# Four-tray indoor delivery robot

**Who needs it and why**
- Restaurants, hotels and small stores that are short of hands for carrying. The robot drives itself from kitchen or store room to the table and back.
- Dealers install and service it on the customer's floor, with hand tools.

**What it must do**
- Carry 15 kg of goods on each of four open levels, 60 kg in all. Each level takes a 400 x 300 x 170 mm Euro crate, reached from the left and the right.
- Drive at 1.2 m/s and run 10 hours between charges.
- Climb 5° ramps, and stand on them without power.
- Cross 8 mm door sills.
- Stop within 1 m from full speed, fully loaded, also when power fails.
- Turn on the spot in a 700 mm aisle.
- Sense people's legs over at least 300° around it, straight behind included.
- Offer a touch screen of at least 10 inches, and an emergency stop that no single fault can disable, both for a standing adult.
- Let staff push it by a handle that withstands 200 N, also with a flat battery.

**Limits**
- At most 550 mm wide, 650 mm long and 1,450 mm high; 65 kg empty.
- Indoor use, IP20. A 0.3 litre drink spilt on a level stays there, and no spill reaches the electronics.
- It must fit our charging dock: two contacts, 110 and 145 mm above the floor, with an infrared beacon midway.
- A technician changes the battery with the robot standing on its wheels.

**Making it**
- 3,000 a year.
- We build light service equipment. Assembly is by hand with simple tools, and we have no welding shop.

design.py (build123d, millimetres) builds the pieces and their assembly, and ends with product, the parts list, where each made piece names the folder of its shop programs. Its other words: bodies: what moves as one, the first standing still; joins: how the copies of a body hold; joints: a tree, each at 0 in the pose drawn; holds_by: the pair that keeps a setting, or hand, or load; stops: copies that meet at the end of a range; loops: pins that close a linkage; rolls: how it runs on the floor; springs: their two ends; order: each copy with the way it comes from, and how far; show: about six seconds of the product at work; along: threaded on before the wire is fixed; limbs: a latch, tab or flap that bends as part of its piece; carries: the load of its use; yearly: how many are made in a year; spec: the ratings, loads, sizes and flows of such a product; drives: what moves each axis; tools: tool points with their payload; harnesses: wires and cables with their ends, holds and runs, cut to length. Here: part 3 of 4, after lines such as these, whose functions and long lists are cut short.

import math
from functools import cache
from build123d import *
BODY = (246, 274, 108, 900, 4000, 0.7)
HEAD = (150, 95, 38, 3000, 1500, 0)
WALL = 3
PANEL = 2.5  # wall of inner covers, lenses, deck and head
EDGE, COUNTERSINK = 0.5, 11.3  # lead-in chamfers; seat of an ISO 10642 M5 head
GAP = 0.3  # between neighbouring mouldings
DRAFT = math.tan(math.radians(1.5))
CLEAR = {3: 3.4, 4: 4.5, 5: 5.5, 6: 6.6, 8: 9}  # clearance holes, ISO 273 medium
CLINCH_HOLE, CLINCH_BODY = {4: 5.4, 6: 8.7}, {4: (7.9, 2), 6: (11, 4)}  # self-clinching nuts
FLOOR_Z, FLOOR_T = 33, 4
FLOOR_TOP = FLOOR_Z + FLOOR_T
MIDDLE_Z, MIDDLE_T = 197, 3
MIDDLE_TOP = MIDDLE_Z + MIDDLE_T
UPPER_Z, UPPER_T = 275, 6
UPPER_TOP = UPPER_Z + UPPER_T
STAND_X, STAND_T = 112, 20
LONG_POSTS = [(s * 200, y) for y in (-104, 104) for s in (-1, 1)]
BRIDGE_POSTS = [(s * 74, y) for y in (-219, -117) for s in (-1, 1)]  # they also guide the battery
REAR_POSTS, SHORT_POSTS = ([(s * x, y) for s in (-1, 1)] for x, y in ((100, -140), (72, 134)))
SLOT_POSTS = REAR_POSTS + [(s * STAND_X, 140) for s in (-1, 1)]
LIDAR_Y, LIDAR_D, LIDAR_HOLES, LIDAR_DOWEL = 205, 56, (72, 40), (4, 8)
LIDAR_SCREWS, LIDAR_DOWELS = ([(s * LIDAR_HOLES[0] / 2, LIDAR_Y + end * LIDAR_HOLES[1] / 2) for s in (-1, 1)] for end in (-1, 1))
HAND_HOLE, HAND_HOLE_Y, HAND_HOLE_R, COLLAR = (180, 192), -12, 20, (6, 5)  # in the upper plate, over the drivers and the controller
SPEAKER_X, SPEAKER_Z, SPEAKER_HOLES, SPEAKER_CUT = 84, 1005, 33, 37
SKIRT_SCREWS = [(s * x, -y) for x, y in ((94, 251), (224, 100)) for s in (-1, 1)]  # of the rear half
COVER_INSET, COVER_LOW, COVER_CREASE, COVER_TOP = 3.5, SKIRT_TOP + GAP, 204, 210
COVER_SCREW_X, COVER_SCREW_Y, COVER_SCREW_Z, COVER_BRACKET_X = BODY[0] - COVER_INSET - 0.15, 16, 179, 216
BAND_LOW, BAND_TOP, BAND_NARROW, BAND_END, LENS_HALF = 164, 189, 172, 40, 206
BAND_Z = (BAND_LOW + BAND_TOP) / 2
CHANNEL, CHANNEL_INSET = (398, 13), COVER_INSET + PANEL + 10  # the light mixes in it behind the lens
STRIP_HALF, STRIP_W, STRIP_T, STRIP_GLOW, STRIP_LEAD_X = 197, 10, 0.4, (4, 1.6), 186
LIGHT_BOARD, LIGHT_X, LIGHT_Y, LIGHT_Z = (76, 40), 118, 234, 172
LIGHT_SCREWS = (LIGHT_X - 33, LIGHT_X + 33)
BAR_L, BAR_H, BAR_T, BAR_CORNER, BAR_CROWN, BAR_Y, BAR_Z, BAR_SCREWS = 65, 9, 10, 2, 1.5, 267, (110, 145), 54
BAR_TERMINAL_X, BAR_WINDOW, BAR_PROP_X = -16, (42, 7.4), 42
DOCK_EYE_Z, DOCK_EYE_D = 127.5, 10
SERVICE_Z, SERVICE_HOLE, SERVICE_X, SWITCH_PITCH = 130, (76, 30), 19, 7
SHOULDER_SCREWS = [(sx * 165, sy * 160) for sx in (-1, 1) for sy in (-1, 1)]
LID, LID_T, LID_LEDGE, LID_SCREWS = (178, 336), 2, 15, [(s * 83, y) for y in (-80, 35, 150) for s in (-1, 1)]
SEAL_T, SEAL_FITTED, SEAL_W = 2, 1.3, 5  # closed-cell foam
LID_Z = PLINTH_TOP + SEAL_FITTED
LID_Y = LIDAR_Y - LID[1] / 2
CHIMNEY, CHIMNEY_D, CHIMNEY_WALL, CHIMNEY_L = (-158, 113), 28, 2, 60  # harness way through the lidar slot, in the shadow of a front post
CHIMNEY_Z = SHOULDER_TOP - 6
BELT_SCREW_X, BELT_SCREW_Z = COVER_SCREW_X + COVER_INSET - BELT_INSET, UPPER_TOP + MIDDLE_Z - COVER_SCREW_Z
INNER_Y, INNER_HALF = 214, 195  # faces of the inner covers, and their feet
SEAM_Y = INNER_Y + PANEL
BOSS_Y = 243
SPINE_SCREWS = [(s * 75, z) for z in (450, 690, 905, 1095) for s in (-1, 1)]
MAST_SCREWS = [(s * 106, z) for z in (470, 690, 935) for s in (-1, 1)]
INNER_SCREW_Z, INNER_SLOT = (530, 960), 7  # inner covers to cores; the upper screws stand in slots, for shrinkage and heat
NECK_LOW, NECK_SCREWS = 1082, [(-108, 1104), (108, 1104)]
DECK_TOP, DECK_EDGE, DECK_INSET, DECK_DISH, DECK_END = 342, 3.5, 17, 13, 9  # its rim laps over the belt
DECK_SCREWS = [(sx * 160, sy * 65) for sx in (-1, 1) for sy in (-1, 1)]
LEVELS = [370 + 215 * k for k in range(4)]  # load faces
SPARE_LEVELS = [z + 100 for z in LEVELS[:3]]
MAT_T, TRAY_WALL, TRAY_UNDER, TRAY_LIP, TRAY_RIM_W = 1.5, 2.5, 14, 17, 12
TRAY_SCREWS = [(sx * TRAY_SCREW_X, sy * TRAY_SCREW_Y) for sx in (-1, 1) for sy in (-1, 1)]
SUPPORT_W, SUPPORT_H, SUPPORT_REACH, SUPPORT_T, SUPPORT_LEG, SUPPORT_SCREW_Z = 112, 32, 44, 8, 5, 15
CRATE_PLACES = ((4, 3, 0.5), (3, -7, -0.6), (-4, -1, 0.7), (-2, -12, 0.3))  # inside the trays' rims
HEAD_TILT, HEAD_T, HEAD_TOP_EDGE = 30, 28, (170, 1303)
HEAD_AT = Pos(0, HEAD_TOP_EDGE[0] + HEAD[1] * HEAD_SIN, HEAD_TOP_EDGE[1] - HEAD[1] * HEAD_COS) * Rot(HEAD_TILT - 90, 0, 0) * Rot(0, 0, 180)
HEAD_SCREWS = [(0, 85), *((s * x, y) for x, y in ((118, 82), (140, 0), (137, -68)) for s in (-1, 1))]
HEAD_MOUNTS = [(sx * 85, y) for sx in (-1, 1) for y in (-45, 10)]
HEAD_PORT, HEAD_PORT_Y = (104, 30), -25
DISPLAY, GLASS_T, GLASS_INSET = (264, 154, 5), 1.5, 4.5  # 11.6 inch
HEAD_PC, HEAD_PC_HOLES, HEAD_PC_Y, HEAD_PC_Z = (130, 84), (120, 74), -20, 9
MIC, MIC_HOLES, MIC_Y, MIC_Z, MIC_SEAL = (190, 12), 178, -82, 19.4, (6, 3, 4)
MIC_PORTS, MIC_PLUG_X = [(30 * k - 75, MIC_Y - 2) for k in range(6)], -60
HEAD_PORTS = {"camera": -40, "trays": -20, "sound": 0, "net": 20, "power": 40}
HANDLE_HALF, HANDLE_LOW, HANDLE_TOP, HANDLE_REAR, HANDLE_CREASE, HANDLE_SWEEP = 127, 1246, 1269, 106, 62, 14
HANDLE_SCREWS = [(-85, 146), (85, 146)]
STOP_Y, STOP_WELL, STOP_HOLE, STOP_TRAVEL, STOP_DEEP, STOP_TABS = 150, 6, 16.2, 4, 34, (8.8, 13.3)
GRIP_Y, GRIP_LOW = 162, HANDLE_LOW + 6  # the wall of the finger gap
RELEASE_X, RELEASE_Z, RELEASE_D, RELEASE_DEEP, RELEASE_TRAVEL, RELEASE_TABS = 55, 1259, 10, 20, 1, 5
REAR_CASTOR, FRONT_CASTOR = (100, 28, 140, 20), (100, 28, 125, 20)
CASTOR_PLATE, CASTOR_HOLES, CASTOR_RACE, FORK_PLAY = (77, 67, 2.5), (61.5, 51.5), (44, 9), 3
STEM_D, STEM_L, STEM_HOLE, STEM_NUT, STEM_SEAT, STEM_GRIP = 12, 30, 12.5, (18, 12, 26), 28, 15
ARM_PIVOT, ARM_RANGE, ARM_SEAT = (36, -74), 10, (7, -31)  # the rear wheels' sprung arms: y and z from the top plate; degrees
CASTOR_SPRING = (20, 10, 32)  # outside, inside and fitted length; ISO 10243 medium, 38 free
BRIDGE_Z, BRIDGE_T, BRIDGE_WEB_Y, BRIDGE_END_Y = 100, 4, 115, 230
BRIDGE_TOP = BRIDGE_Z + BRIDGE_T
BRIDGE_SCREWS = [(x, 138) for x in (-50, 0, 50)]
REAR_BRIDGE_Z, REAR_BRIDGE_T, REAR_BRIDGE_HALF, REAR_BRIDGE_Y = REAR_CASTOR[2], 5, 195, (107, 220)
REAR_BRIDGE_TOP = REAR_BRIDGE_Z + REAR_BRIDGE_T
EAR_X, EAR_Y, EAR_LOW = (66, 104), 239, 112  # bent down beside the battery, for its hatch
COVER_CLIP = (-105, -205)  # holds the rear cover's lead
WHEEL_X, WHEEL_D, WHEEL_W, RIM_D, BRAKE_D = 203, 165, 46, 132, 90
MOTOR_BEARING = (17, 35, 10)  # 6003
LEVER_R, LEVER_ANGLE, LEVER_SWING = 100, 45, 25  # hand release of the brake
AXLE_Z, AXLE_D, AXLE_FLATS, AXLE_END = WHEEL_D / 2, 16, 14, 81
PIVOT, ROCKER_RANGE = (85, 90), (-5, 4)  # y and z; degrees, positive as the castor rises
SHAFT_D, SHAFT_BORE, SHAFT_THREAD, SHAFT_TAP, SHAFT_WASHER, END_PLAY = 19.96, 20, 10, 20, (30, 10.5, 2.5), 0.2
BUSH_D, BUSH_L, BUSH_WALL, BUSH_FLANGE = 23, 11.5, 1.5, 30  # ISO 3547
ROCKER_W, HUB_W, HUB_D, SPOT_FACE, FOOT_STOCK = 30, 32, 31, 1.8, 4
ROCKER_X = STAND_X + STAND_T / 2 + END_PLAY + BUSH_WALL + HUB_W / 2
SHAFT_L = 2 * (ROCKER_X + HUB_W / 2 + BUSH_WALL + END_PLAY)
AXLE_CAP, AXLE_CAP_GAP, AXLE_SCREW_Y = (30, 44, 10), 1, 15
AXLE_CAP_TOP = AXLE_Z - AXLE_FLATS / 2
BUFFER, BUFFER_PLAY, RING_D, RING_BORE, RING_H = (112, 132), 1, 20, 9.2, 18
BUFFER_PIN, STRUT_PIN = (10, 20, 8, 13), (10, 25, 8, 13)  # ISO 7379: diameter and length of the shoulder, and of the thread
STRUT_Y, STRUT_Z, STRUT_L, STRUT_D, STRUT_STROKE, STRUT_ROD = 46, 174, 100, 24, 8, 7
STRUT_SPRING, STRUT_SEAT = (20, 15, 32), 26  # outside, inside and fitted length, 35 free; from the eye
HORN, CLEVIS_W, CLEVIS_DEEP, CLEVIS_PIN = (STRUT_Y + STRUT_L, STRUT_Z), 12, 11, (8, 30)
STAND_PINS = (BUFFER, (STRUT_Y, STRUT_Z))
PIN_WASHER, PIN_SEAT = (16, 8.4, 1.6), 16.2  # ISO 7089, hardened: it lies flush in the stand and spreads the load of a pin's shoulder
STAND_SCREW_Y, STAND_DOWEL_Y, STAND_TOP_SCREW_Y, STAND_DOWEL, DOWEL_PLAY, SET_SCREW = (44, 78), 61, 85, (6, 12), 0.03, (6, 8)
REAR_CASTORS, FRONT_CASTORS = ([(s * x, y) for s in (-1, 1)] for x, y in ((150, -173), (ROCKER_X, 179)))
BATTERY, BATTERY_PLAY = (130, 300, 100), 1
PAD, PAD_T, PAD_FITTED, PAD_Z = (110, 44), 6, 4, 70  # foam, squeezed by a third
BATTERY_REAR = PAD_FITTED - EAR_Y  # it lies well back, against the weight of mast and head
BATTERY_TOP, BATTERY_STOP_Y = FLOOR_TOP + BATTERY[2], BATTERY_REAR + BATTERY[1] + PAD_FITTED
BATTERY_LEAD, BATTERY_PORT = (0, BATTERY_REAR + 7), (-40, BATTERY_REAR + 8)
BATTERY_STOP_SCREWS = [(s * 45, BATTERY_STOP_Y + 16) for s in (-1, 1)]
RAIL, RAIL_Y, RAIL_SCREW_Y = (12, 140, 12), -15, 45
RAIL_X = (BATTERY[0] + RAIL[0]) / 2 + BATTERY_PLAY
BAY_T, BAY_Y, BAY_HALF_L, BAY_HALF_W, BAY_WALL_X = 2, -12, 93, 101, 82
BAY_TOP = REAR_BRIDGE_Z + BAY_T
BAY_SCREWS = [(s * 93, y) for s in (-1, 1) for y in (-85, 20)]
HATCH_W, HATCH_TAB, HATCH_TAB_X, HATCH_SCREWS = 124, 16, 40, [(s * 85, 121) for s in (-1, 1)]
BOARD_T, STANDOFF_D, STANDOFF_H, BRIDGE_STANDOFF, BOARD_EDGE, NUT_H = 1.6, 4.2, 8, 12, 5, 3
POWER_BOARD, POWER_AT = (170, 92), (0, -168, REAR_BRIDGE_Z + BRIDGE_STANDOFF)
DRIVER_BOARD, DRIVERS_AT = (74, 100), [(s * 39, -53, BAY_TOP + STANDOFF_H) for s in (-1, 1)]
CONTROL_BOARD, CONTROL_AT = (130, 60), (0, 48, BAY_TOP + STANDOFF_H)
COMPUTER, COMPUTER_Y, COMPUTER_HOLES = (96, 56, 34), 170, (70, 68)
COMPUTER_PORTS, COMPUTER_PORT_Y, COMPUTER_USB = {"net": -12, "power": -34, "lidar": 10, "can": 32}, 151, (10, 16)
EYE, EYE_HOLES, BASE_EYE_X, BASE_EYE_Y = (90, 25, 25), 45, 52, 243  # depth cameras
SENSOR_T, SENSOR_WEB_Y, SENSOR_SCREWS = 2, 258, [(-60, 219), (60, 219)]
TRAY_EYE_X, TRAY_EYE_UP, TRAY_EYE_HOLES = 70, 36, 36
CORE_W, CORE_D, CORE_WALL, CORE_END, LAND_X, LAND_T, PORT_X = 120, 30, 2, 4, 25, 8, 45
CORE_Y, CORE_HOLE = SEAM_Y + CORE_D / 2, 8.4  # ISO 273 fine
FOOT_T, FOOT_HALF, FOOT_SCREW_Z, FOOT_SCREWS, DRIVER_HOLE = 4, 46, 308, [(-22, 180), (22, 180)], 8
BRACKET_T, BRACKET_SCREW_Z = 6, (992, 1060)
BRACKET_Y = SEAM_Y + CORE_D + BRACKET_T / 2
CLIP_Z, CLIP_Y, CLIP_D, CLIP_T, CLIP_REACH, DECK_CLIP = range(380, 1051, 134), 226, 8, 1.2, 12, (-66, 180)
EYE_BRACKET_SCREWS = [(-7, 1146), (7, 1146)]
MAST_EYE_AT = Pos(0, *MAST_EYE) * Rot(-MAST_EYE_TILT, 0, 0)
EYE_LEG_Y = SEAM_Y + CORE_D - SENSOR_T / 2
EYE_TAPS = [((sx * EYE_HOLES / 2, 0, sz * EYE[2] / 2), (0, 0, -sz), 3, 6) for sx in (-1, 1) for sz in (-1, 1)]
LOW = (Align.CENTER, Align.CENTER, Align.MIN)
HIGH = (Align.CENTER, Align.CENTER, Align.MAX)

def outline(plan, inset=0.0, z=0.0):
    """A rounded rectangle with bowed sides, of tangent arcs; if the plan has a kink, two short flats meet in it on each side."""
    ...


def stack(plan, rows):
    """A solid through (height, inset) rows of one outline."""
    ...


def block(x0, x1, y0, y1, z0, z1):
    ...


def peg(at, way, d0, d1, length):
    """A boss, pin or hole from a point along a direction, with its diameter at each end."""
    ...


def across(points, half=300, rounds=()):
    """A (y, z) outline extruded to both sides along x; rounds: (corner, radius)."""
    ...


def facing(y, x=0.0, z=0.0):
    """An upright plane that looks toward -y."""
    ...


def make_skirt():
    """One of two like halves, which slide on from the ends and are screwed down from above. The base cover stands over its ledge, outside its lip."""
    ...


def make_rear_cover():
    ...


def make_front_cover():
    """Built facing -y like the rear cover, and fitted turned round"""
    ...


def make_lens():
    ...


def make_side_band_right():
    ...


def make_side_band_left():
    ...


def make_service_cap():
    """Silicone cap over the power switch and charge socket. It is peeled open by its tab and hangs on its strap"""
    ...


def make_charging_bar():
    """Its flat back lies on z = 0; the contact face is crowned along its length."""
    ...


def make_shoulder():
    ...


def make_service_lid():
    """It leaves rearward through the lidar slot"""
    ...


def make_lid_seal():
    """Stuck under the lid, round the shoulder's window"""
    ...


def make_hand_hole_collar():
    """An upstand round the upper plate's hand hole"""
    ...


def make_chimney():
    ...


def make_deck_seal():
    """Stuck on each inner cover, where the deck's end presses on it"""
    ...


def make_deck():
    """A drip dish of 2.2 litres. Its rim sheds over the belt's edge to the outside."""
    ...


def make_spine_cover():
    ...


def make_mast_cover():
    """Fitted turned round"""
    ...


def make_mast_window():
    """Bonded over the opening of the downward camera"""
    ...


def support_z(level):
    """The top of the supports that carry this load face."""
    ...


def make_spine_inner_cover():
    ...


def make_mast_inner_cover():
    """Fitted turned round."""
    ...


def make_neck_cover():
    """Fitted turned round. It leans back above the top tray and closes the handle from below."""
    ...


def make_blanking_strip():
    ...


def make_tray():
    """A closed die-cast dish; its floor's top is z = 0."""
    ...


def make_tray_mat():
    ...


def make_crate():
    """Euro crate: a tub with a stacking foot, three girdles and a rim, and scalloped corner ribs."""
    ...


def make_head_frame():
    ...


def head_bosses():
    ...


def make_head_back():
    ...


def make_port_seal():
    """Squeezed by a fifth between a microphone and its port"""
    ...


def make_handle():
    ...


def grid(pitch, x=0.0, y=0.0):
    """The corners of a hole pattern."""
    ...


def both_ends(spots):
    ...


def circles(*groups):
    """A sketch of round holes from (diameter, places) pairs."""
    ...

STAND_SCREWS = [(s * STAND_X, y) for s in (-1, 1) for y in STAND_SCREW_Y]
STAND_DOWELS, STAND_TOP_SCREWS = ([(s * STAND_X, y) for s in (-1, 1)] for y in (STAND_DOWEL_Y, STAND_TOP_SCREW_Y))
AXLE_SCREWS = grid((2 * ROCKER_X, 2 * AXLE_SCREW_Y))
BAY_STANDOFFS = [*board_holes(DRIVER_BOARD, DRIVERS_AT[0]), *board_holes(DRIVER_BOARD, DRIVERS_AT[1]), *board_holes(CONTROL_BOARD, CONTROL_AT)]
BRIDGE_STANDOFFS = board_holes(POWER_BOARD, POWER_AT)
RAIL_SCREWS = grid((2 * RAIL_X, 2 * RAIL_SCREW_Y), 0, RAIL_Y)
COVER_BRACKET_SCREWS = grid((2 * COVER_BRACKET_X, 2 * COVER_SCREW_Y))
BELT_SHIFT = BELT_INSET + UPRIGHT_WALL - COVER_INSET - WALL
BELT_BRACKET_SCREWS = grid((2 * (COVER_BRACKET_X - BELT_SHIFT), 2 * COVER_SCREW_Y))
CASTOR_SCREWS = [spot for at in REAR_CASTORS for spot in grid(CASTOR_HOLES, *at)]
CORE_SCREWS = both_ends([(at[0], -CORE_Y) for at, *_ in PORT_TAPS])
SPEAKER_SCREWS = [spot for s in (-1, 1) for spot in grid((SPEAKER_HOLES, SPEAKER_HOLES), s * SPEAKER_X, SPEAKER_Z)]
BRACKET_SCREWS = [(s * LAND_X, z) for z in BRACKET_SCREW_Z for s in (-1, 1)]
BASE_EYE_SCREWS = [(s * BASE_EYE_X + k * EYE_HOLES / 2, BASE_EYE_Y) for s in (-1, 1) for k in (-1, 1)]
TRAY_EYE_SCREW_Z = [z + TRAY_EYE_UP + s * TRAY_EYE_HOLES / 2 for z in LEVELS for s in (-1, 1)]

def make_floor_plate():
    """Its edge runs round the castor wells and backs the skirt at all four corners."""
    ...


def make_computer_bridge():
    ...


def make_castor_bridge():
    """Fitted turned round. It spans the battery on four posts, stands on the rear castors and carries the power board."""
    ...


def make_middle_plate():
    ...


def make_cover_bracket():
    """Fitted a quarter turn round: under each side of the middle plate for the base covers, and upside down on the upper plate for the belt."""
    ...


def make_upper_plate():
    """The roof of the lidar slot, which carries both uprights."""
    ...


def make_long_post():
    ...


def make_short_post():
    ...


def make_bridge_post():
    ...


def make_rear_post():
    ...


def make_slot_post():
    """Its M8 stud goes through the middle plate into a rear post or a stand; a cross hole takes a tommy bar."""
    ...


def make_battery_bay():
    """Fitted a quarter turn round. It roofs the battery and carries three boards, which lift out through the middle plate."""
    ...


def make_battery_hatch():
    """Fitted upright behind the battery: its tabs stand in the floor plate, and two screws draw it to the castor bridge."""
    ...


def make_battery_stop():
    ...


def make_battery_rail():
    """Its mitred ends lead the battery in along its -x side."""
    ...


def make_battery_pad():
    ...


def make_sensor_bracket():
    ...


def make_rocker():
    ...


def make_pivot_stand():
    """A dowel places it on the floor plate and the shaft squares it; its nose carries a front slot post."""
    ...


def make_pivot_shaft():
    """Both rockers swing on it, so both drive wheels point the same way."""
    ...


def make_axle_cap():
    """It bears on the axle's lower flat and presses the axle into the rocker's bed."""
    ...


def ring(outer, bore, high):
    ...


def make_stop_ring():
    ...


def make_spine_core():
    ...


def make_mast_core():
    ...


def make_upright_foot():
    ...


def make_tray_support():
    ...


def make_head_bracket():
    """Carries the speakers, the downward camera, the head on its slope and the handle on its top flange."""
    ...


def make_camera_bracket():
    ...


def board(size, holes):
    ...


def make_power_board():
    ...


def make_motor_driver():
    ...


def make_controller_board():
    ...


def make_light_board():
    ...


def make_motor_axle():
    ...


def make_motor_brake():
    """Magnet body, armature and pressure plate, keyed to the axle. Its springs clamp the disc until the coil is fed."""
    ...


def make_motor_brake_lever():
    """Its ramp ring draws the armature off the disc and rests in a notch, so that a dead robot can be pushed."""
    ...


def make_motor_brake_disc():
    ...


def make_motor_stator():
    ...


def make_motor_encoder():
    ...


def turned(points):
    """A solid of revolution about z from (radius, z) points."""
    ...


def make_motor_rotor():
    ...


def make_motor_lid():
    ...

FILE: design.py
def make_motor_magnets():
    with BuildPart() as magnets:
        with BuildSketch():
            Circle(RIM_D / 2 - 4)
            Circle(58.3, mode=Mode.SUBTRACT)
            with PolarLocations(58, 30):
                Rectangle(6, 1.2, mode=Mode.SUBTRACT)
        extrude(amount=12, both=True)
    return magnets.part


def make_motor_bearing():
    return ring(MOTOR_BEARING[1], MOTOR_BEARING[0] + 0.06, MOTOR_BEARING[2])


def make_motor_tyre():
    with BuildPart() as tyre:
        Cylinder(WHEEL_D / 2, WHEEL_W)
        fillet(tyre.edges().filter_by(GeomType.CIRCLE), 10)
        Hole(RIM_D / 2)
        with BuildSketch(Plane.XY.offset(-7), Plane.XY.offset(5)):
            Circle(WHEEL_D)
            Circle(WHEEL_D / 2 - 2, mode=Mode.SUBTRACT)
        extrude(amount=2, mode=Mode.SUBTRACT)
    return tyre.part


# Castors: the face that seats on the robot is z = 0, and the wheel trails toward -y.
def castor_axle(castor):
    d, _, high, trail = castor
    return Location((0, -trail, d / 2 - high), (0, 90, 0))


def swivel_head():
    """Upper ball race and king pin."""
    t = CASTOR_PLATE[2]
    with BuildPart() as head:
        with Locations((0, 0, -t)):
            Cylinder(CASTOR_RACE[0] / 2 - 2, CASTOR_RACE[1] / 2 - 0.1, align=HIGH)
            Cylinder(5, CASTOR_RACE[1] + t + 0.2, align=HIGH)
        with Locations((0, 0, -CASTOR_RACE[1] - 2 * t - 0.2)):
            Cylinder(7.5, 2.4, align=HIGH)
    return head.part


def make_castor_plate():
    with BuildPart() as plate:
        with BuildSketch():
            RectangleRounded(*CASTOR_PLATE[:2], 6)
            add(circles((CLEAR[6], grid(CASTOR_HOLES))), mode=Mode.SUBTRACT)
        extrude(amount=-CASTOR_PLATE[2])
        add(swivel_head())
    return plate.part


def make_front_castor_stem():
    with BuildPart() as stem:
        Cylinder(STEM_D / 2, STEM_L, align=LOW)
        chamfer(stem.edges().group_by(Axis.Z)[-1], 1)
        Cylinder(STEM_NUT[2] / 2, CASTOR_PLATE[2], align=HIGH)
        add(swivel_head())
    return stem.part


def make_front_castor_fork():
    t, hub = CASTOR_PLATE[2], FRONT_CASTOR[1] + FORK_PLAY
    top, (_, y, z) = -t - CASTOR_RACE[1], castor_axle(FRONT_CASTOR).position
    with BuildPart() as fork:
        add(across([(-24, top), (y - 11, z - 10), (y + 8, z - 10), (22, top - 8), (22, top)], hub / 2 + t, [(1, 8), (2, 8)]))
        add(block(-hub / 2, hub / 2, -60, 60, -FRONT_CASTOR[2], top - t), mode=Mode.SUBTRACT)
        with Locations((0, 0, top)):
            Cylinder(CASTOR_RACE[0] / 2, CASTOR_RACE[1] / 2, align=LOW)
            Cylinder(5.1, 20, mode=Mode.SUBTRACT)
        with Locations(castor_axle(FRONT_CASTOR)):  # riveted axle
            Cylinder(4, hub + 2 * t + 5)
    return fork.part

def make_castor_fork():
    """The swivelling head of a sprung castor, with the arm's pivot, the spring's seat and a stop rivet."""
    t, (y, z) = CASTOR_PLATE[2], ARM_PIVOT
    inside, top, front = (REAR_CASTOR[1] + FORK_PLAY) / 2 + t + GAP, -t - CASTOR_RACE[1], ARM_SEAT[0] + CASTOR_SPRING[2]
    with BuildPart() as fork:
        add(across([(-22, top), (-22, top - 8), (y - 5, z - 9), (y + 9, z - 9), (front + t, top)], inside + t, [(2, 8), (3, 8)]))
        add(block(-inside, inside, -60, front, z - 20, top - t), mode=Mode.SUBTRACT)
        add(block(-inside, inside, -60, 60, z - 20, ARM_SEAT[1] - 12), mode=Mode.SUBTRACT)
        with Locations((0, 0, top)):
            Cylinder(CASTOR_RACE[0] / 2 - 2, CASTOR_RACE[1] / 2, align=LOW)
            Cylinder(5.1, 20, mode=Mode.SUBTRACT)
        for at, d in ((ARM_PIVOT, 8), ((ARM_SEAT[0] - t - 3, ARM_SEAT[1] + 6), 6)):
            add(peg((-inside - t - 1.5, *at), (1, 0, 0), d, d, 2 * (inside + t + 1.5)))
    return fork.part


def make_castor_arm():
    t, hub, (y, z), (seat_y, seat_z) = CASTOR_PLATE[2], REAR_CASTOR[1] + FORK_PLAY, ARM_PIVOT, ARM_SEAT
    axle = castor_axle(REAR_CASTOR)
    tail, low = axle.position.Y - 11, axle.position.Z - 12
    with BuildPart() as arm:
        add(across([(tail, low), (y + 8, z - 7), (y + 8, z + 6), (seat_y, seat_z + 10), (seat_y - t, seat_z + 10), (seat_y - t, seat_z - 12), (tail, low + 16)], hub / 2 + t, [(0, 7), (1, 6)]))
        add(block(-hub / 2, hub / 2, -60, 60, low, 0), mode=Mode.SUBTRACT)
        add(block(-hub / 2, hub / 2, seat_y - t, seat_y, seat_z - 10, seat_z + 10))
        with Locations(axle):
            Cylinder(4, hub + 2 * t + 5)
        add(peg((-hub, y, z), (1, 0, 0), 8.1, 8.1, 2 * hub), mode=Mode.SUBTRACT)
    return arm.part


def castor_wheel(castor):
    d, wide = castor[:2]
    with BuildPart() as wheel:
        Cylinder(d / 2, wide)
        fillet(wheel.edges().filter_by(GeomType.CIRCLE), 4)
        with Locations((0, 0, -wide / 2), (0, 0, wide / 2)):
            Cylinder(d / 3, 12, mode=Mode.SUBTRACT)
        Cylinder(9, wide + FORK_PLAY - 0.4)
        Hole(4.05)
    return wheel.part


def make_stem_nut():
    flats, high, flange = STEM_NUT
    with BuildPart() as nut:
        with BuildSketch():
            RegularPolygon(flats / 2, 6, major_radius=False)
        extrude(amount=high)
        add(turned([(0, 0), (flange / 2, 0), (flange / 2, 1.8), (flats / 2 - 1, 3.6), (0, 3.6)]))
        Hole(STEM_D / 2)
    return nut.part


# Strut: its axis is z, from the eye on the stand. The spring lies between shoulders of both parts, and is squeezed either way.
def make_strut_body():
    r, bore, low, top = STRUT_D / 2, sum(STRUT_SPRING[:2]) / 4 + 0.05, STRUT_SEAT, STRUT_SEAT + STRUT_SPRING[2]
    room, sleeve = STRUT_STROKE + 4, ROCKER_X - STAND_X - STAND_T / 2 - END_PLAY
    with BuildPart() as body:
        add(turned([(0, 6), (5, 6), (5, 10), (r, 11), (r, top + room + 5), (0, top + room + 5)]))
        add([peg((0, 0, z), (0, 0, 1), d, d, long) for d, z, long in ((2 * bore, low - room, top - low + 2 * room), (STRUT_SPRING[0] + 1, low, top - low), (STRUT_ROD + 0.1, top, 30))], mode=Mode.SUBTRACT)
        add(peg((-sleeve, 0, 0), (1, 0, 0), 16, 16, STRUT_PIN[1] - 2 * END_PLAY))
        add(peg((-sleeve, 0, 0), (1, 0, 0), STRUT_PIN[0] + 0.1, STRUT_PIN[0] + 0.1, STRUT_PIN[1]), mode=Mode.SUBTRACT)
    return body.part


def make_strut_rod():
    piston, eye = sum(STRUT_SPRING[:2]) / 2, CLEVIS_W - 2 * EDGE
    with BuildPart() as rod:
        add(peg((0, 0, STRUT_SEAT), (0, 0, 1), STRUT_ROD, STRUT_ROD, STRUT_L - STRUT_SEAT))
        add([peg((0, 0, z), (0, 0, way), piston, piston, 4) for z, way in ((STRUT_SEAT, -1), (STRUT_SEAT + STRUT_SPRING[2], 1))])
        with Locations(Location((0, 0, STRUT_L), (0, 90, 0))):
            Cylinder(8, eye)
            Hole(CLEVIS_PIN[0] / 2 + 0.05)
    return rod.part


def shoulder_screw(d, long, thread, reach):
    """Its shoulder seats on z = 0."""
    with BuildPart() as pin:
        add(turned([(0, -reach), (thread / 2 - 0.8, -reach), (thread / 2, 0.8 - reach), (thread / 2, -2.8), (3.1, -2.8), (3.1, 0), (d / 2, 0), (d / 2, long), (8, long), (8, long + 7), (0, long + 7)]))
        with BuildSketch(Plane.XY.offset(long + 7)):
            RegularPolygon(2.5, 6, major_radius=False)
        extrude(amount=-4.2, mode=Mode.SUBTRACT)
    return pin.part


def dowel(d, length):
    with BuildPart() as pin:
        Cylinder(d / 2, length, align=LOW)
        chamfer(pin.edges().filter_by(GeomType.CIRCLE), d / 10)
    return pin.part


def make_set_screw():
    d, length = SET_SCREW
    with BuildPart() as screw:
        Cylinder(d / 2, length, align=HIGH)
        chamfer(screw.edges().group_by(Axis.Z)[0], d / 10)
        with BuildSketch():
            RegularPolygon(d / 4, 6, major_radius=False)
        extrude(amount=-d / 2, mode=Mode.SUBTRACT)
    return screw.part


def make_bush():
    with BuildPart() as bush:
        Cylinder(BUSH_D / 2, BUSH_L - BUSH_WALL, align=HIGH)
        chamfer(bush.edges().group_by(Axis.Z)[0], 0.4)
        Cylinder(BUSH_FLANGE / 2, BUSH_WALL, align=LOW)
        Hole(BUSH_D / 2 - BUSH_WALL)
    return bush.part


def make_battery():
    """Its rear face is y = 0. The power lead and the socket of its management board are on top, at that end."""
    with BuildPart() as pack:
        Box(*BATTERY, align=(Align.CENTER, Align.MIN, Align.MIN))
        fillet(pack.edges(), 4)
        with Locations((BATTERY_PORT[0], BATTERY_PORT[1] - BATTERY_REAR, BATTERY[2])):
            Box(8.5, 5, 5, align=HIGH, mode=Mode.SUBTRACT)
    return pack.part


def make_light_strip():
    """A flexible tape with one unbroken row of chips, stuck to the floor of the rear cover's channel."""
    with BuildPart() as strip:
        for wide, high in ((STRIP_W, STRIP_T), STRIP_GLOW):
            with BuildPart():
                add(stack(BODY, [(BAND_Z + s * wide / 2, CHANNEL_INSET - high) for s in (-1, 1)]))
                add(block(-STRIP_HALF, STRIP_HALF, -300, 0, 0, 300), mode=Mode.INTERSECT)
        add(stack(BODY, [(0, CHANNEL_INSET), (300, CHANNEL_INSET)]), mode=Mode.SUBTRACT)
    return strip.part


def make_navigation_computer():
    """Fanless case with cooling fins; plugs on its top, a USB socket in each side."""
    with BuildPart() as case:
        with BuildSketch():
            RectangleRounded(COMPUTER_HOLES[0] + 14, COMPUTER_HOLES[1] + 10, 4)
            add(circles((CLEAR[4], grid(COMPUTER_HOLES))), mode=Mode.SUBTRACT)
        extrude(amount=2)
        Box(*COMPUTER, align=LOW)
        with Locations((0, 12, COMPUTER[2])):
            with GridLocations(7, 0, 12, 1):
                Box(4, 34, 8, align=HIGH, mode=Mode.SUBTRACT)
        with Locations(*((x, COMPUTER_PORT_Y - COMPUTER_Y, COMPUTER[2]) for x in COMPUTER_PORTS.values())):
            Box(13, 6.5, 5.5, align=HIGH, mode=Mode.SUBTRACT)
        with Locations(*((s * COMPUTER[0] / 2, *COMPUTER_USB) for s in (-1, 1))):
            Box(25, 12.5, 5, mode=Mode.SUBTRACT)
    return case.part


def make_lidar():
    with BuildPart() as lidar:
        with BuildSketch():
            RectangleRounded(LIDAR_HOLES[0] + 10, LIDAR_HOLES[1] + 12, 4)
            with Locations((0, -LIDAR_Y)):
                add(circles((CLEAR[3], LIDAR_SCREWS), (LIDAR_DOWEL[0] + 0.1, LIDAR_DOWELS)), mode=Mode.SUBTRACT)
        extrude(amount=3)
        with BuildSketch():
            RectangleRounded(60, 60, 8)
        extrude(amount=26)
        add(turned([(0, 26), (LIDAR_D / 2, 26), (LIDAR_D / 2, 40), (LIDAR_D / 2 - 2, 41), (LIDAR_D / 2 - 5, 63), (LIDAR_D / 2 - 8, 65), (0, 65)]))
        with Locations((0, -30, 14)):
            Box(10.5, 10, 5, mode=Mode.SUBTRACT)
    return lidar.part


def make_depth_camera():
    """Looks along +y; two M3 threads in top and bottom, a USB-C socket in the +x end."""
    with BuildPart() as camera:
        Box(*EYE)
        fillet(camera.edges().filter_by(Axis.Y), 8)
        for x in (-30, -8, 10, 30):
            add(peg((x, EYE[1] / 2, 0), (0, -1, 0), 11, 7, 1.5), mode=Mode.SUBTRACT)
        add([peg(at, way, d, d, depth) for at, way, d, depth in EYE_TAPS], mode=Mode.SUBTRACT)
        with Locations((EYE[0] / 2, 0, 0)):
            Box(14, 9, 3.2, mode=Mode.SUBTRACT)
    return camera.part


def make_tray_sensor():
    """Its base lies on x = 0; range finder and indicator look along -y."""
    with BuildPart() as sensor:
        with BuildSketch(Plane.YZ):
            RectangleRounded(14, TRAY_EYE_HOLES + 8, 3)
            add(circles((CLEAR[3], [(0, s * TRAY_EYE_HOLES / 2) for s in (-1, 1)])), mode=Mode.SUBTRACT)
        extrude(amount=2)
        add(block(0, 18, 0.5 - CORE_D / 2, 8, -13, 13))
        with BuildSketch(facing(0, TRAY_EYE_X - CORE_W / 2)):
            SlotOverall(19, 9, rotation=90)
        extrude(amount=CORE_D / 2 + 2)
        with Locations((18, -6, 0)):
            Box(10, 5, 10.5, mode=Mode.SUBTRACT)
    return sensor.part


def make_dock_sensor():
    """Infrared receiver in an M10 barrel; its bezel seats on z = 0."""
    return turned([(0, -16), (DOCK_EYE_D / 2, -16), (DOCK_EYE_D / 2, 0), (6.5, 0), (6, 1.2), (3.5, 1.2), (2.5, 0), (0, 0.6)])


def make_charge_socket():
    return turned([(0, -17), (4.5, -17), (4.5, -12), (6, -12), (6, 0), (7, 0), (7, 2), (2.9, 2), (2.9, -8), (1.25, -8), (1.25, 0), (0, 0)])


def panel_nut(d, flats):
    with BuildPart() as nut:
        with BuildSketch():
            RegularPolygon(flats / 2, 6, major_radius=False)
            Circle(d / 2, mode=Mode.SUBTRACT)
        extrude(amount=NUT_H)
    return nut.part


def clinch_nut(d):
    with BuildPart() as nut:
        Cylinder(CLINCH_BODY[d][0] / 2, CLINCH_BODY[d][1], align=LOW)
        Cylinder(CLINCH_HOLE[d] / 2, 0.9, align=HIGH)
        Hole(d / 2)
    return nut.part


def make_power_switch():
    with BuildPart() as switch:
        add(turned([(0, -16), (9.2, -16), (10, -6), (10.5, -SENSOR_T), (10, -SENSOR_T), (10, 0), (11.5, 0), (11, 2), (8, 2), (7.5, 5), (0, 4)]))
        with Locations(*((k * SWITCH_PITCH, 0, -16) for k in (-0.5, 0.5))):
            Box(0.8, 4.8, 7, align=HIGH)
    return switch.part


def make_speaker():
    with BuildPart() as speaker:
        with BuildSketch():
            RectangleRounded(40, 40, 3.5)
            add(circles((3.2, grid((SPEAKER_HOLES, SPEAKER_HOLES))), (34, [(0, 0)])), mode=Mode.SUBTRACT)
        extrude(amount=1)
        add(turned([(0, -18), (15, -18), (15, -8), (18, 0), (18, 1), (15.5, 2), (14, 0.5), (5.5, -4), (0, -2)]))
    return speaker.part


def make_display():
    """Cover glass with the panel bonded behind it; the glass's back is z = 0."""
    with BuildPart() as display:
        with BuildSketch():
            add(outline(HEAD, GLASS_INSET - 0.2))
            add(circles((2, MIC_PORTS)), mode=Mode.SUBTRACT)
        extrude(amount=GLASS_T, dir=(0, 0, 1))
        Box(*DISPLAY, align=HIGH)
        with Locations((HEAD_PC[0] / 2 - 3, HEAD_PC_Y, -DISPLAY[2])):
            Box(6, 22, 3.5, align=HIGH)
    return display.part


def make_head_computer():
    """Board with a shielded, finned processor; its sockets look back through the port."""
    with BuildPart() as computer:
        add(board(HEAD_PC, grid(HEAD_PC_HOLES)))
        with Locations((0, 0, BOARD_T)):
            Box(70, 56, 3, align=LOW)
            with GridLocations(6, 0, 9, 1):
                Box(2, 44, 8, align=LOW)
            with GridLocations(HEAD_PC[0] - 6, 0, 2, 1):
                Box(6, 22, 4, align=LOW)
        with Locations(*((x, HEAD_PORT_Y - HEAD_PC_Y) for x in HEAD_PORTS.values())):
            Box(13, 6, 6, align=HIGH)
    return computer.part


def make_microphone_array():
    with BuildPart() as strip:
        add(board(MIC, [(s * MIC_HOLES / 2, 0) for s in (-1, 1)]))
        with Locations(*((x, y - MIC_Y) for x, y in MIC_PORTS)):  # each capsule listens through the board
            Hole(0.5)
            Box(3.8, 3, 1.1, align=HIGH)
        with Locations((MIC_PLUG_X, 3)):
            Box(9, 6, 4, align=HIGH)
    return strip.part


# Stop button: its collar seats on z = 0.
def make_stop_button_body():
    return turned([(0, -9.5), (8, -9.5), (8, 0), (10, 0), (10, 5), (6.7, 5), (6.7, 0), (0, 0)])


def make_stop_button_head():
    with BuildPart() as head:
        add(turned([(0, STOP_TRAVEL), (6.55, STOP_TRAVEL), (6.55, 10.5), (10.5, 10.5), (10.5, 5), (13, 5), (15.3, 27), (0, 27)]))
        fillet(head.edges().filter_by(GeomType.CIRCLE).group_by(Axis.Z)[-1], 4)
        with BuildSketch():  # flutes to twist it by
            with PolarLocations(17, 10):
                Circle(3)
        extrude(amount=30, mode=Mode.SUBTRACT)
    return head.part


def make_stop_button_contacts():
    with BuildPart() as contacts:
        with Locations((0, 0, -9.5)):
            Box(20, 20, 6, align=HIGH)
            with GridLocations(STOP_TABS[0], 0, 2, 1):
                Box(8.5, 17.8, 18.5, align=HIGH)
            with GridLocations(*STOP_TABS, 2, 2):
                Box(2.8, 0.5, STOP_DEEP - 9.5, align=HIGH)
    return contacts.part


# Brake release: its bezel seats on z = 0.
def make_release_button_body():
    r = RELEASE_D / 2
    with BuildPart() as body:
        add(turned([(0, 5 - RELEASE_DEEP), (r, 5 - RELEASE_DEEP), (r, 0), (r + 1, 0), (r + 0.6, 1.5), (3.6, 1.5), (3.6, -3), (0, -3)]))
        with Locations((0, 0, -RELEASE_DEEP)):
            with GridLocations(RELEASE_TABS, 0, 2, 1):
                Box(0.5, 2, 5, align=LOW)
    return body.part


def make_release_button_head():
    return turned([(0, RELEASE_TRAVEL - 3), (3.5, RELEASE_TRAVEL - 3), (3.5, 2.6), (2.5, 3.2), (0, 3.4)])


def make_cable_clip():
    """P-clip: the cable runs along y above x = 0, the screw is at +x."""
    with BuildPart() as clip:
        with BuildSketch(Plane.XZ):
            Rectangle(CLIP_REACH + 5, 2 * CLIP_T, align=Align.MIN)
            with Locations((0, CLIP_D / 2 + CLIP_T)):
                Circle(CLIP_D / 2 + CLIP_T)
                Circle(CLIP_D / 2, mode=Mode.SUBTRACT)
        extrude(amount=5, both=True)
        with Locations((CLIP_REACH, 0)):
            Hole(2.2)
    return clip.part


@cache
def make_screw(name):
    """A standard screw by its name; its head bears on z = 0 and its shank points down."""
    kind, size = name.split()
    d, length = map(float, size.lstrip("M").split("x"))
    r, k = {"ISO4762": (0.75 * d + 0.5, d), "ISO7380": ((0.95 if d < 6 else 0.875) * d, 0.55 * d), "ISO10642": (1.12 * d, 0), "TAPPING": (0.95 * d, 0.83 * d)}[kind]
    head = {
        "ISO4762": [(d / 2, 0), (r, 0), (r, 0.9 * k), (0.9 * r, k)],
        "ISO7380": [(d / 2, 0), (r, 0), (r, 0.15 * k), (0.9 * r, 0.4 * k), (0.45 * r, k)],
        "ISO10642": [(d / 2, d / 2 - r), (r, 0)],
        "TAPPING": [(d / 2, 0), (r, 0), (r, 0.58 * k), (0.66 * r, k)],
    }[kind]
    tip = [(0.1 * d, -length), (d / 2, 0.8 * d - length)] if kind == "TAPPING" else [(0.39 * d, -length), (d / 2, 0.11 * d - length)]
    with BuildPart() as screw:
        add(turned([(0, -length), *tip, *head, (0, k)]))
        with BuildSketch(Plane.XY.offset(k)):
            RegularPolygon({"ISO4762": 0.41, "TAPPING": 0.35}.get(kind, 0.32) * d, 6, major_radius=False)
        extrude(amount=-0.4 * d, mode=Mode.SUBTRACT)
    return screw.part


# ---------------------------------------------------------------- places
UP, DOWN, RIGHT, LEFT, FORE, AFT = (0, 0, 1), (0, 0, -1), (1, 0, 0), (-1, 0, 0), (0, 1, 0), (0, -1, 0)
TURNED = Rot(0, 0, 180)
SIDES = (-1, 1)  # left, right; also rear, front
STOP_AT = Pos(0, STOP_Y, HANDLE_TOP - STOP_WELL)
SERVICE_Y = SENSOR_WEB_Y + SENSOR_T / 2
REAR_Y = COVER_INSET - BODY[1]
RELEASE_AT = Plane((RELEASE_X, GRIP_Y - (RELEASE_Z - GRIP_LOW) * DRAFT, RELEASE_Z), RIGHT, (0, 1, DRAFT)).location
BASE_EYE_Z = BAND_LOW + EYE[2] / 2


def on(x, y, z, way):
    """The place of a piece whose own z points that way."""
    return Plane((x, y, z), (0, 1, 0) if way[0] else (1, 0, 0), way).location


CLIPS = [Pos(*DECK_CLIP, UPPER_TOP) * TURNED, *(on(-CORE_W / 2, CLIP_Y, z, LEFT) for z in CLIP_Z)]
COVER_CLIP_AT = Pos(*COVER_CLIP, REAR_BRIDGE_TOP)
HUBS = [on(s * WHEEL_X, 0, AXLE_Z, (s, 0, 0)) for s in SIDES]
LEVERS = [hub * Rot(0, 0, -s * LEVER_ANGLE) for s, hub in zip(SIDES, HUBS)]
BUFFERS, STRUT_PINS = ([on(s * (STAND_X + STAND_T / 2), *at, (s, 0, 0)) for s in SIDES] for at in STAND_PINS)
STRUTS = [Plane((s * ROCKER_X, STRUT_Y, STRUT_Z), (s, 0, 0), FORE).location for s in SIDES]
BELT_BRACKETS = [Pos(-s * BELT_SHIFT, 0, UPPER_TOP + MIDDLE_Z) * Rot(180, 0, 0) * Rot(0, 0, -s * 90) for s in SIDES]
REAR_SEATS, FRONT_SEATS = [Pos(x, y, REAR_CASTOR[2]) for x, y in REAR_CASTORS], [Pos(x, y, FRONT_CASTOR[2]) for x, y in FRONT_CASTORS]

# Screws by their job: standard name and places
SCREWS = {
    "Axle screw": ("ISO4762 M6x20", [on(x, y, AXLE_CAP_TOP - AXLE_CAP[2], DOWN) for x, y in AXLE_SCREWS]),
    "Shaft screw": ("ISO7380 M10x20", [on(s * (SHAFT_L / 2 + SHAFT_WASHER[2]), *PIVOT, (s, 0, 0)) for s in SIDES]),
    "Stand screw": ("ISO7380 M6x14", [on(x, y, FLOOR_Z, DOWN) for x, y in STAND_SCREWS] + [Pos(x, y, MIDDLE_TOP) for x, y in STAND_TOP_SCREWS]),
    "Castor screw": ("ISO7380 M6x14", [on(x, y, REAR_BRIDGE_Z - CASTOR_PLATE[2], DOWN) for x, y in CASTOR_SCREWS]),
    "Bridge screw": ("ISO7380 M6x12", [on(x, y, FLOOR_Z, DOWN) for x, y in BRIDGE_SCREWS]),
    "Short post screw": ("ISO7380 M8x16", [on(x, y, z, way) for spots, z, way in ((REAR_POSTS, REAR_BRIDGE_Z, DOWN), (SHORT_POSTS, BRIDGE_Z, DOWN), (SHORT_POSTS, MIDDLE_TOP, UP)) for x, y in spots]),
    "Bridge post screw": ("ISO7380 M6x14", [on(x, y, z, way) for z, way in ((FLOOR_Z, DOWN), (REAR_BRIDGE_TOP, UP)) for x, y in BRIDGE_POSTS]),
    "Long post screw": ("ISO7380 M6x14", [on(x, y, z, way) for z, way in ((FLOOR_Z, DOWN), (MIDDLE_TOP, UP)) for x, y in LONG_POSTS]),
    "Bay screw": ("ISO7380 M4x6", [Pos(x, y, FLOOR_TOP + BAY_T) for x, y in BAY_SCREWS + BATTERY_STOP_SCREWS]),
    "Rail screw": ("ISO7380 M4x16", [Pos(x, y, FLOOR_TOP + RAIL[2]) for x, y in RAIL_SCREWS]),
    "Hatch screw": ("ISO7380 M5x12", [on(x, -EAR_Y - BAY_T, z, AFT) for x, z in HATCH_SCREWS]),
    "Board screw": ("ISO7380 M3x6", [Pos(x, y, z + BOARD_T) for spots, z in ((BAY_STANDOFFS, CONTROL_AT[2]), (BRIDGE_STANDOFFS, POWER_AT[2])) for x, y in spots]),
    "Computer screw": ("ISO7380 M4x8", [Pos(x, y, BRIDGE_TOP + 2) for x, y in grid(COMPUTER_HOLES, 0, COMPUTER_Y)]),
    "Sensor bracket screw": ("ISO7380 M4x8", [Pos(x, y, BRIDGE_TOP + SENSOR_T) for x, y in SENSOR_SCREWS]),
    "Camera screw": ("ISO7380 M3x6", [on(x, y, BAND_LOW - SENSOR_T, DOWN) for x, y in BASE_EYE_SCREWS] + [MAST_EYE_AT * Pos(s * EYE_HOLES / 2, 0, EYE[2] / 2 + SENSOR_T) for s in SIDES]),
    "Lidar screw": ("ISO7380 M3x8", [Pos(x, y, MIDDLE_TOP + 3) for x, y in LIDAR_SCREWS]),
    "Lid screw": ("TAPPING 2.9x9.5", [Pos(x, y, LID_Z + LID_T) for x, y in LID_SCREWS]),
    "Bar screw": ("ISO7380 M3x8", [on(s * BAR_SCREWS / 2, WALL - BAR_Y, z, FORE) for z in BAR_Z for s in SIDES]),
    "Terminal screw": ("ISO7380 M3x5", [on(BAR_TERMINAL_X, -BAR_Y, z, FORE) for z in BAR_Z]),
    "Light board screw": ("TAPPING 2.9x8", [on(x, BOARD_T - LIGHT_Y, BAND_Z, FORE) for x in LIGHT_SCREWS]),
    "Cover bracket screw": ("ISO7380 M4x8", [Pos(x, y, MIDDLE_TOP) for x, y in COVER_BRACKET_SCREWS]),
    "Cover screw": ("ISO7380 M4x8", [on(s * COVER_SCREW_X, k * COVER_SCREW_Y, COVER_SCREW_Z, (s, 0, 0)) for s in SIDES for k in SIDES]),
    "Belt bracket screw": ("ISO7380 M4x12", [on(x, y, UPPER_Z, DOWN) for x, y in BELT_BRACKET_SCREWS]),
    "Belt screw": ("ISO7380 M4x8", [on(s * BELT_SCREW_X, k * COVER_SCREW_Y, BELT_SCREW_Z, (s, 0, 0)) for s in SIDES for k in SIDES]),
    "Shoulder screw": ("ISO7380 M4x8", [Pos(x, y, MIDDLE_TOP + PANEL) for x, y in SHOULDER_SCREWS]),
    "Skirt screw": ("ISO7380 M4x8", [Pos(x, y, FLOOR_TOP + PANEL) for x, y in both_ends(SKIRT_SCREWS)]),
    "Upper plate screw": ("ISO7380 M8x16", [Pos(x, y, UPPER_TOP) for x, y in SLOT_POSTS]),
    "Core screw": ("ISO7380 M8x25", [on(x, y, UPPER_Z, DOWN) for x, y in CORE_SCREWS]),
    "Foot screw": ("ISO7380 M6x10", [Pos(x, y, UPPER_TOP + FOOT_T) for x, y in both_ends(FOOT_SCREWS)]),
    "Foot core screw": ("ISO7380 M5x12", [on(k * LAND_X, s * (SEAM_Y - FOOT_T), FOOT_SCREW_Z, (0, -s, 0)) for s in SIDES for k in SIDES]),
    "Head bracket screw": ("ISO7380 M5x16", [on(x, BRACKET_Y + BRACKET_T / 2, z, FORE) for x, z in BRACKET_SCREWS]),
    "Camera bracket screw": ("ISO7380 M4x8", [on(x, EYE_LEG_Y - SENSOR_T / 2, z, AFT) for x, z in EYE_BRACKET_SCREWS]),
    "Speaker screw": ("ISO7380 M3x6", [on(x, BRACKET_Y + BRACKET_T / 2 + 1, z, FORE) for x, z in SPEAKER_SCREWS]),
    "Tray sensor screw": ("ISO7380 M3x6", [on(CORE_W / 2 + 2, CORE_Y, z, RIGHT) for z in TRAY_EYE_SCREW_Z]),
    "Clip screw": ("ISO7380 M4x8", [place * Pos(CLIP_REACH, 0, 2 * CLIP_T) for place in (*CLIPS, COVER_CLIP_AT)]),
    "Head mount screw": ("ISO7380 M4x8", [HEAD_AT * Pos(x, y, PANEL) for x, y in HEAD_MOUNTS]),
    "Head board screw": ("TAPPING 2.9x8", [HEAD_AT * Pos(x, y, z + BOARD_T) for x, y, z in head_bosses()]),
    "Head screw": ("TAPPING 2.9x9.5", [HEAD_AT * on(x, y, 3.5, DOWN) for x, y in HEAD_SCREWS]),
    "Handle screw": ("TAPPING 4.2x19", [on(x, y, HANDLE_LOW - BRACKET_T, DOWN) for x, y in HANDLE_SCREWS]),
    "Deck screw": ("ISO7380 M4x8", [Pos(x, y, UPPER_TOP + PANEL) for x, y in DECK_SCREWS]),
    "Inner cover screw": ("ISO7380 M4x8", [on(k * LAND_X, s * INNER_Y, z, (0, -s, 0)) for s in SIDES for z in INNER_SCREW_Z for k in SIDES]),
    "Spine cover screw": ("TAPPING 3.5x13", [on(x, PANEL - BOSS_Y, z, FORE) for x, z in SPINE_SCREWS]),
    "Mast cover screw": ("TAPPING 3.5x13", [on(x, BOSS_Y - PANEL, z, AFT) for x, z in MAST_SCREWS + NECK_SCREWS]),
    "Support screw": ("ISO10642 M5x16", [on(k * LAND_X, s * (SEAM_Y - SUPPORT_LEG + 0.05), support_z(z) + SUPPORT_SCREW_Z, (0, -s, 0)) for s in SIDES for z in LEVELS for k in SIDES]),
    "Tray screw": ("ISO4762 M5x18", [Pos(x, y, z - MAT_T - 4) for z in LEVELS for x, y in TRAY_SCREWS]),
}


def copies(piece, places):
    return [place * piece for place in places]


def screws(job):
    return copies(make_screw(SCREWS[job][0]), SCREWS[job][1])


if __name__ == "__main__":
    lens = make_lens()
    assembly = Compound(children=[
        Pos(0, 0, FLOOR_Z) * make_floor_plate(),  # Floor plate-1
        TURNED * make_castor_bridge(),  # Castor bridge-1
        Location() * make_computer_bridge(),  # Computer bridge-1
        *copies(clinch_nut(6), [Pos(x, y, REAR_BRIDGE_TOP) for x, y in CASTOR_SCREWS]),  # Castor nut
        *copies(clinch_nut(6), [Pos(x, y, FLOOR_TOP + BRIDGE_T) for x, y in BRIDGE_SCREWS]),  # Bridge nut
        *copies(make_castor_plate(), REAR_SEATS),  # Castor plate
        *copies(make_castor_fork(), REAR_SEATS),  # Castor fork
        *copies(make_castor_arm(), REAR_SEATS),  # Castor arm
        *copies(ring(*CASTOR_SPRING), [seat * on(0, *ARM_SEAT, FORE) for seat in REAR_SEATS]),  # Castor spring
        *copies(castor_wheel(REAR_CASTOR), [seat * castor_axle(REAR_CASTOR) for seat in REAR_SEATS]),  # Castor wheel
        *copies(make_front_castor_stem(), FRONT_SEATS),  # Front castor stem
        *copies(make_front_castor_fork(), FRONT_SEATS),  # Front castor fork

        *copies(castor_wheel(FRONT_CASTOR), [seat * castor_axle(FRONT_CASTOR) for seat in FRONT_SEATS]),  # Front castor wheel
        *copies(make_stem_nut(), [seat * Pos(0, 0, STEM_GRIP) for seat in FRONT_SEATS]),  # Stem nut
        *copies(make_pivot_stand(), [Pos(s * STAND_X, 0, 0) for s in SIDES]),  # Pivot stand
        *copies(dowel(*STAND_DOWEL), [Pos(x, y, FLOOR_Z) for x, y in STAND_DOWELS]),  # Stand dowel
        on(-SHAFT_L / 2, *PIVOT, RIGHT) * make_pivot_shaft(),  # Pivot shaft-1
        *copies(make_set_screw(), [on(s * STAND_X, PIVOT[0] + SHAFT_D / 2 + SET_SCREW[1], PIVOT[1], FORE) for s in SIDES]),  # Set screw
        *copies(make_rocker(), [Pos(s * ROCKER_X, 0, 0) for s in SIDES]),  # Rocker
        *copies(make_bush(), [on(s * ROCKER_X + k * HUB_W / 2, *PIVOT, (k, 0, 0)) for s in SIDES for k in SIDES]),  # Bush
        *copies(ring(*SHAFT_WASHER), [on(s * SHAFT_L / 2, *PIVOT, (s, 0, 0)) for s in SIDES]),  # Shaft washer
        *copies(ring(*PIN_WASHER), [place * Pos(0, 0, -PIN_WASHER[2]) for place in BUFFERS + STRUT_PINS]),  # Pin washer
        *copies(make_strut_body(), STRUTS),  # Strut body
        *copies(make_strut_rod(), STRUTS),  # Strut rod
        *copies(ring(*STRUT_SPRING), [place * Pos(0, 0, STRUT_SEAT) for place in STRUTS]),  # Strut spring
        *copies(shoulder_screw(*STRUT_PIN), STRUT_PINS),  # Strut pin
        *copies(dowel(*CLEVIS_PIN), [on(s * ROCKER_X - CLEVIS_PIN[1] / 2, *HORN, RIGHT) for s in SIDES]),  # Clevis pin
        *copies(shoulder_screw(*BUFFER_PIN), BUFFERS),  # Buffer pin
        *copies(make_stop_ring(), [place * Pos(0, 0, BUFFER_PIN[1] - RING_H) for place in BUFFERS]),  # Stop ring
        *copies(make_axle_cap(), [Pos(s * ROCKER_X, 0, AXLE_CAP_TOP) for s in SIDES]),  # Axle cap
        *copies(make_motor_axle(), HUBS),  # Motor axle
        *copies(make_motor_stator(), HUBS),  # Motor stator
        *copies(make_motor_encoder(), HUBS),  # Motor encoder
        *copies(make_motor_brake(), HUBS),  # Motor brake
        *copies(make_motor_brake_lever(), LEVERS),  # Motor brake lever
        *copies(make_motor_brake_disc(), HUBS),  # Motor brake disc
        *copies(make_motor_rotor(), HUBS),  # Motor rotor
        *copies(make_motor_magnets(), HUBS),  # Motor magnets
        *copies(make_motor_lid(), HUBS),  # Motor lid
        *copies(make_motor_bearing(), [hub * Pos(0, 0, z) for hub in HUBS for z in (-21.2, 11.2)]),  # Motor bearing
        *copies(make_motor_tyre(), HUBS),  # Motor tyre
        *copies(make_long_post(), [Pos(x, y, FLOOR_TOP) for x, y in LONG_POSTS]),  # Long post
        *copies(make_short_post(), [Pos(x, y, BRIDGE_TOP) for x, y in SHORT_POSTS]),  # Short post
        *copies(make_bridge_post(), [Pos(x, y, FLOOR_TOP) for x, y in BRIDGE_POSTS]),  # Bridge post
        *copies(make_rear_post(), [Pos(x, y, REAR_BRIDGE_TOP) for x, y in REAR_POSTS]),  # Rear post
        *copies(make_slot_post(), [Pos(x, y, MIDDLE_TOP) for x, y in SLOT_POSTS]),  # Slot post
        Pos(0, 0, MIDDLE_Z) * make_middle_plate(),  # Middle plate-1
        *copies(clinch_nut(4), [on(x, y, MIDDLE_Z, DOWN) for x, y in SHOULDER_SCREWS]),  # Cover nut
        *copies(dowel(*LIDAR_DOWEL), [on(x, y, MIDDLE_TOP + 2, DOWN) for x, y in LIDAR_DOWELS]),  # Lidar dowel
        *copies(make_cover_bracket(), [Rot(0, 0, -s * 90) for s in SIDES] + BELT_BRACKETS),  # Cover bracket
        Pos(0, 0, UPPER_Z) * make_upper_plate(),  # Upper plate-1
        Pos(0, HAND_HOLE_Y, UPPER_TOP) * make_hand_hole_collar(),  # Hand hole collar-1
        Pos(0, BATTERY_REAR, FLOOR_TOP) * make_battery(),  # Battery-1
        Pos(0, BAY_Y) * Rot(0, 0, 90) * make_battery_bay(),  # Battery bay-1
        on(0, -EAR_Y, 0, AFT) * make_battery_hatch(),  # Battery hatch-1
        Location() * make_battery_stop(),  # Battery stop-1
        *copies(make_battery_rail(), [Pos(-RAIL_X, RAIL_Y, FLOOR_TOP) * TURNED, Pos(RAIL_X, RAIL_Y, FLOOR_TOP)]),  # Battery rail
        *copies(make_battery_pad(), [on(0, BATTERY_STOP_Y, PAD_Z, AFT), on(0, -EAR_Y, PAD_Z, FORE)]),  # Battery pad
        *copies(ring(STANDOFF_D, 3, STANDOFF_H + BAY_T), [Pos(x, y, BAY_TOP - BAY_T) for x, y in BAY_STANDOFFS]),  # Bay standoff
        *copies(ring(STANDOFF_D, 3, BRIDGE_STANDOFF), [Pos(x, y, REAR_BRIDGE_Z) for x, y in BRIDGE_STANDOFFS]),  # Bridge standoff
        Pos(POWER_AT) * TURNED * make_power_board(),  # Power board-1
        *copies(make_motor_driver(), [Pos(DRIVERS_AT[0]) * TURNED, Pos(DRIVERS_AT[1])]),  # Motor driver
        Pos(CONTROL_AT) * make_controller_board(),  # Controller board-1
        on(LIGHT_X, -LIGHT_Y, LIGHT_Z, FORE) * make_light_board(),  # Light board-1
        Location() * make_light_strip(),  # Light strip-1
        Pos(0, COMPUTER_Y, BRIDGE_TOP) * make_navigation_computer(),  # Navigation computer-1
        Pos(0, LIDAR_Y, MIDDLE_TOP) * make_lidar(),  # Lidar-1
        Location() * make_sensor_bracket(),  # Sensor bracket-1
        *copies(make_depth_camera(), [Pos(-BASE_EYE_X, BASE_EYE_Y, BASE_EYE_Z) * Rot(0, 180, 0), Pos(BASE_EYE_X, BASE_EYE_Y, BASE_EYE_Z), MAST_EYE_AT]),  # Depth camera
        on(-SERVICE_X, SERVICE_Y, SERVICE_Z, FORE) * make_power_switch(),  # Power switch-1
        on(SERVICE_X, SERVICE_Y, SERVICE_Z, FORE) * make_charge_socket(),  # Charge socket-1
        on(SERVICE_X, SERVICE_Y - SENSOR_T, SERVICE_Z, AFT) * panel_nut(12, 14),  # Charge socket nut-1
        *copies(make_skirt(), [Location(), TURNED]),  # Skirt
        Location() * make_rear_cover(),  # Rear cover-1
        TURNED * make_front_cover(),  # Front cover-1
        Location() * lens,  # Light diffuser-1
        TURNED * lens,  # Camera window-1
        Location() * make_side_band_left(),  # Side band left-1
        Location() * make_side_band_right(),  # Side band right-1
        TURNED * make_service_cap(),  # Service cap-1
        *copies(make_charging_bar(), [on(0, -BAR_Y, z, AFT) for z in BAR_Z]),  # Charging bar
        on(0, REAR_Y, DOCK_EYE_Z, AFT) * make_dock_sensor(),  # Dock sensor-1
        on(0, REAR_Y + WALL + 0.03, DOCK_EYE_Z, FORE) * panel_nut(DOCK_EYE_D, 13),  # Dock sensor nut-1
        Location() * make_shoulder(),  # Shoulder-1
        Pos(0, LID_Y, LID_Z) * make_service_lid(),  # Service lid-1
        Pos(0, LID_Y, LID_Z - SEAL_T) * make_lid_seal(),  # Lid seal-1
        Pos(*CHIMNEY, CHIMNEY_Z) * make_chimney(),  # Chimney-1
        Location() * make_deck(),  # Deck-1
        *copies(make_deck_seal(), [on(0, s * INNER_Y, DECK_TOP - SEAL_W, (0, -s, 0)) for s in SIDES]),  # Deck seal
        Pos(0, -CORE_Y, UPPER_TOP) * TURNED * make_spine_core(),  # Spine core-1
        Pos(0, CORE_Y, UPPER_TOP) * make_mast_core(),  # Mast core-1
        *copies(make_upright_foot(), [TURNED, Location()]),  # Upright foot
        Location() * make_spine_cover(),  # Spine cover-1
        Location() * make_spine_inner_cover(),  # Spine inner cover-1
        TURNED * make_mast_cover(),  # Mast cover-1
        TURNED * make_mast_inner_cover(),  # Mast inner cover-1
        TURNED * make_neck_cover(),  # Neck cover-1
        TURNED * make_mast_window(),  # Mast window-1
        *copies(make_blanking_strip(), [on(0, s * INNER_Y, support_z(z) - SUPPORT_T + SUPPORT_H / 2, (0, -s, 0)) for s in SIDES for z in SPARE_LEVELS]),  # Blanking strip
        *copies(make_tray_sensor(), [Pos(CORE_W / 2, CORE_Y, z + TRAY_EYE_UP) for z in LEVELS]),  # Tray sensor
        *copies(make_cable_clip(), [*CLIPS, COVER_CLIP_AT]),  # Cable clip
        *copies(make_tray_support(), [end * Pos(0, -SEAM_Y, support_z(z)) for end in (Location(), TURNED) for z in LEVELS]),  # Tray support
        *copies(make_tray(), [Pos(0, 0, z - MAT_T) for z in LEVELS]),  # Tray
        *copies(make_tray_mat(), [Pos(0, 0, z - MAT_T) for z in LEVELS]),  # Tray mat
        *copies(make_crate(), [Pos(x, y, z) * Rot(0, 0, turn) for (x, y, turn), z in zip(CRATE_PLACES, LEVELS)]),  # Crate
        Location() * make_head_bracket(),  # Head bracket-1
        Location() * make_camera_bracket(),  # Camera bracket-1
        *copies(make_speaker(), [on(s * SPEAKER_X, BRACKET_Y + BRACKET_T / 2, SPEAKER_Z, FORE) for s in SIDES]),  # Speaker
        HEAD_AT * make_head_back(),  # Head back-1
        HEAD_AT * make_head_frame(),  # Head frame-1
        HEAD_AT * Pos(0, 0, HEAD_T - GLASS_T) * make_display(),  # Display-1
        HEAD_AT * Pos(0, HEAD_PC_Y, HEAD_PC_Z) * make_head_computer(),  # Head computer-1
        HEAD_AT * Pos(0, MIC_Y, MIC_Z) * make_microphone_array(),  # Microphone array-1
        *copies(make_port_seal(), [HEAD_AT * Pos(x, y, MIC_Z + BOARD_T) for x, y in MIC_PORTS]),  # Port seal
        Location() * make_handle(),  # Handle-1
        STOP_AT * make_stop_button_body(),  # Stop button body-1
        STOP_AT * make_stop_button_head(),  # Stop button head-1
        STOP_AT * make_stop_button_contacts(),  # Stop button contacts-1
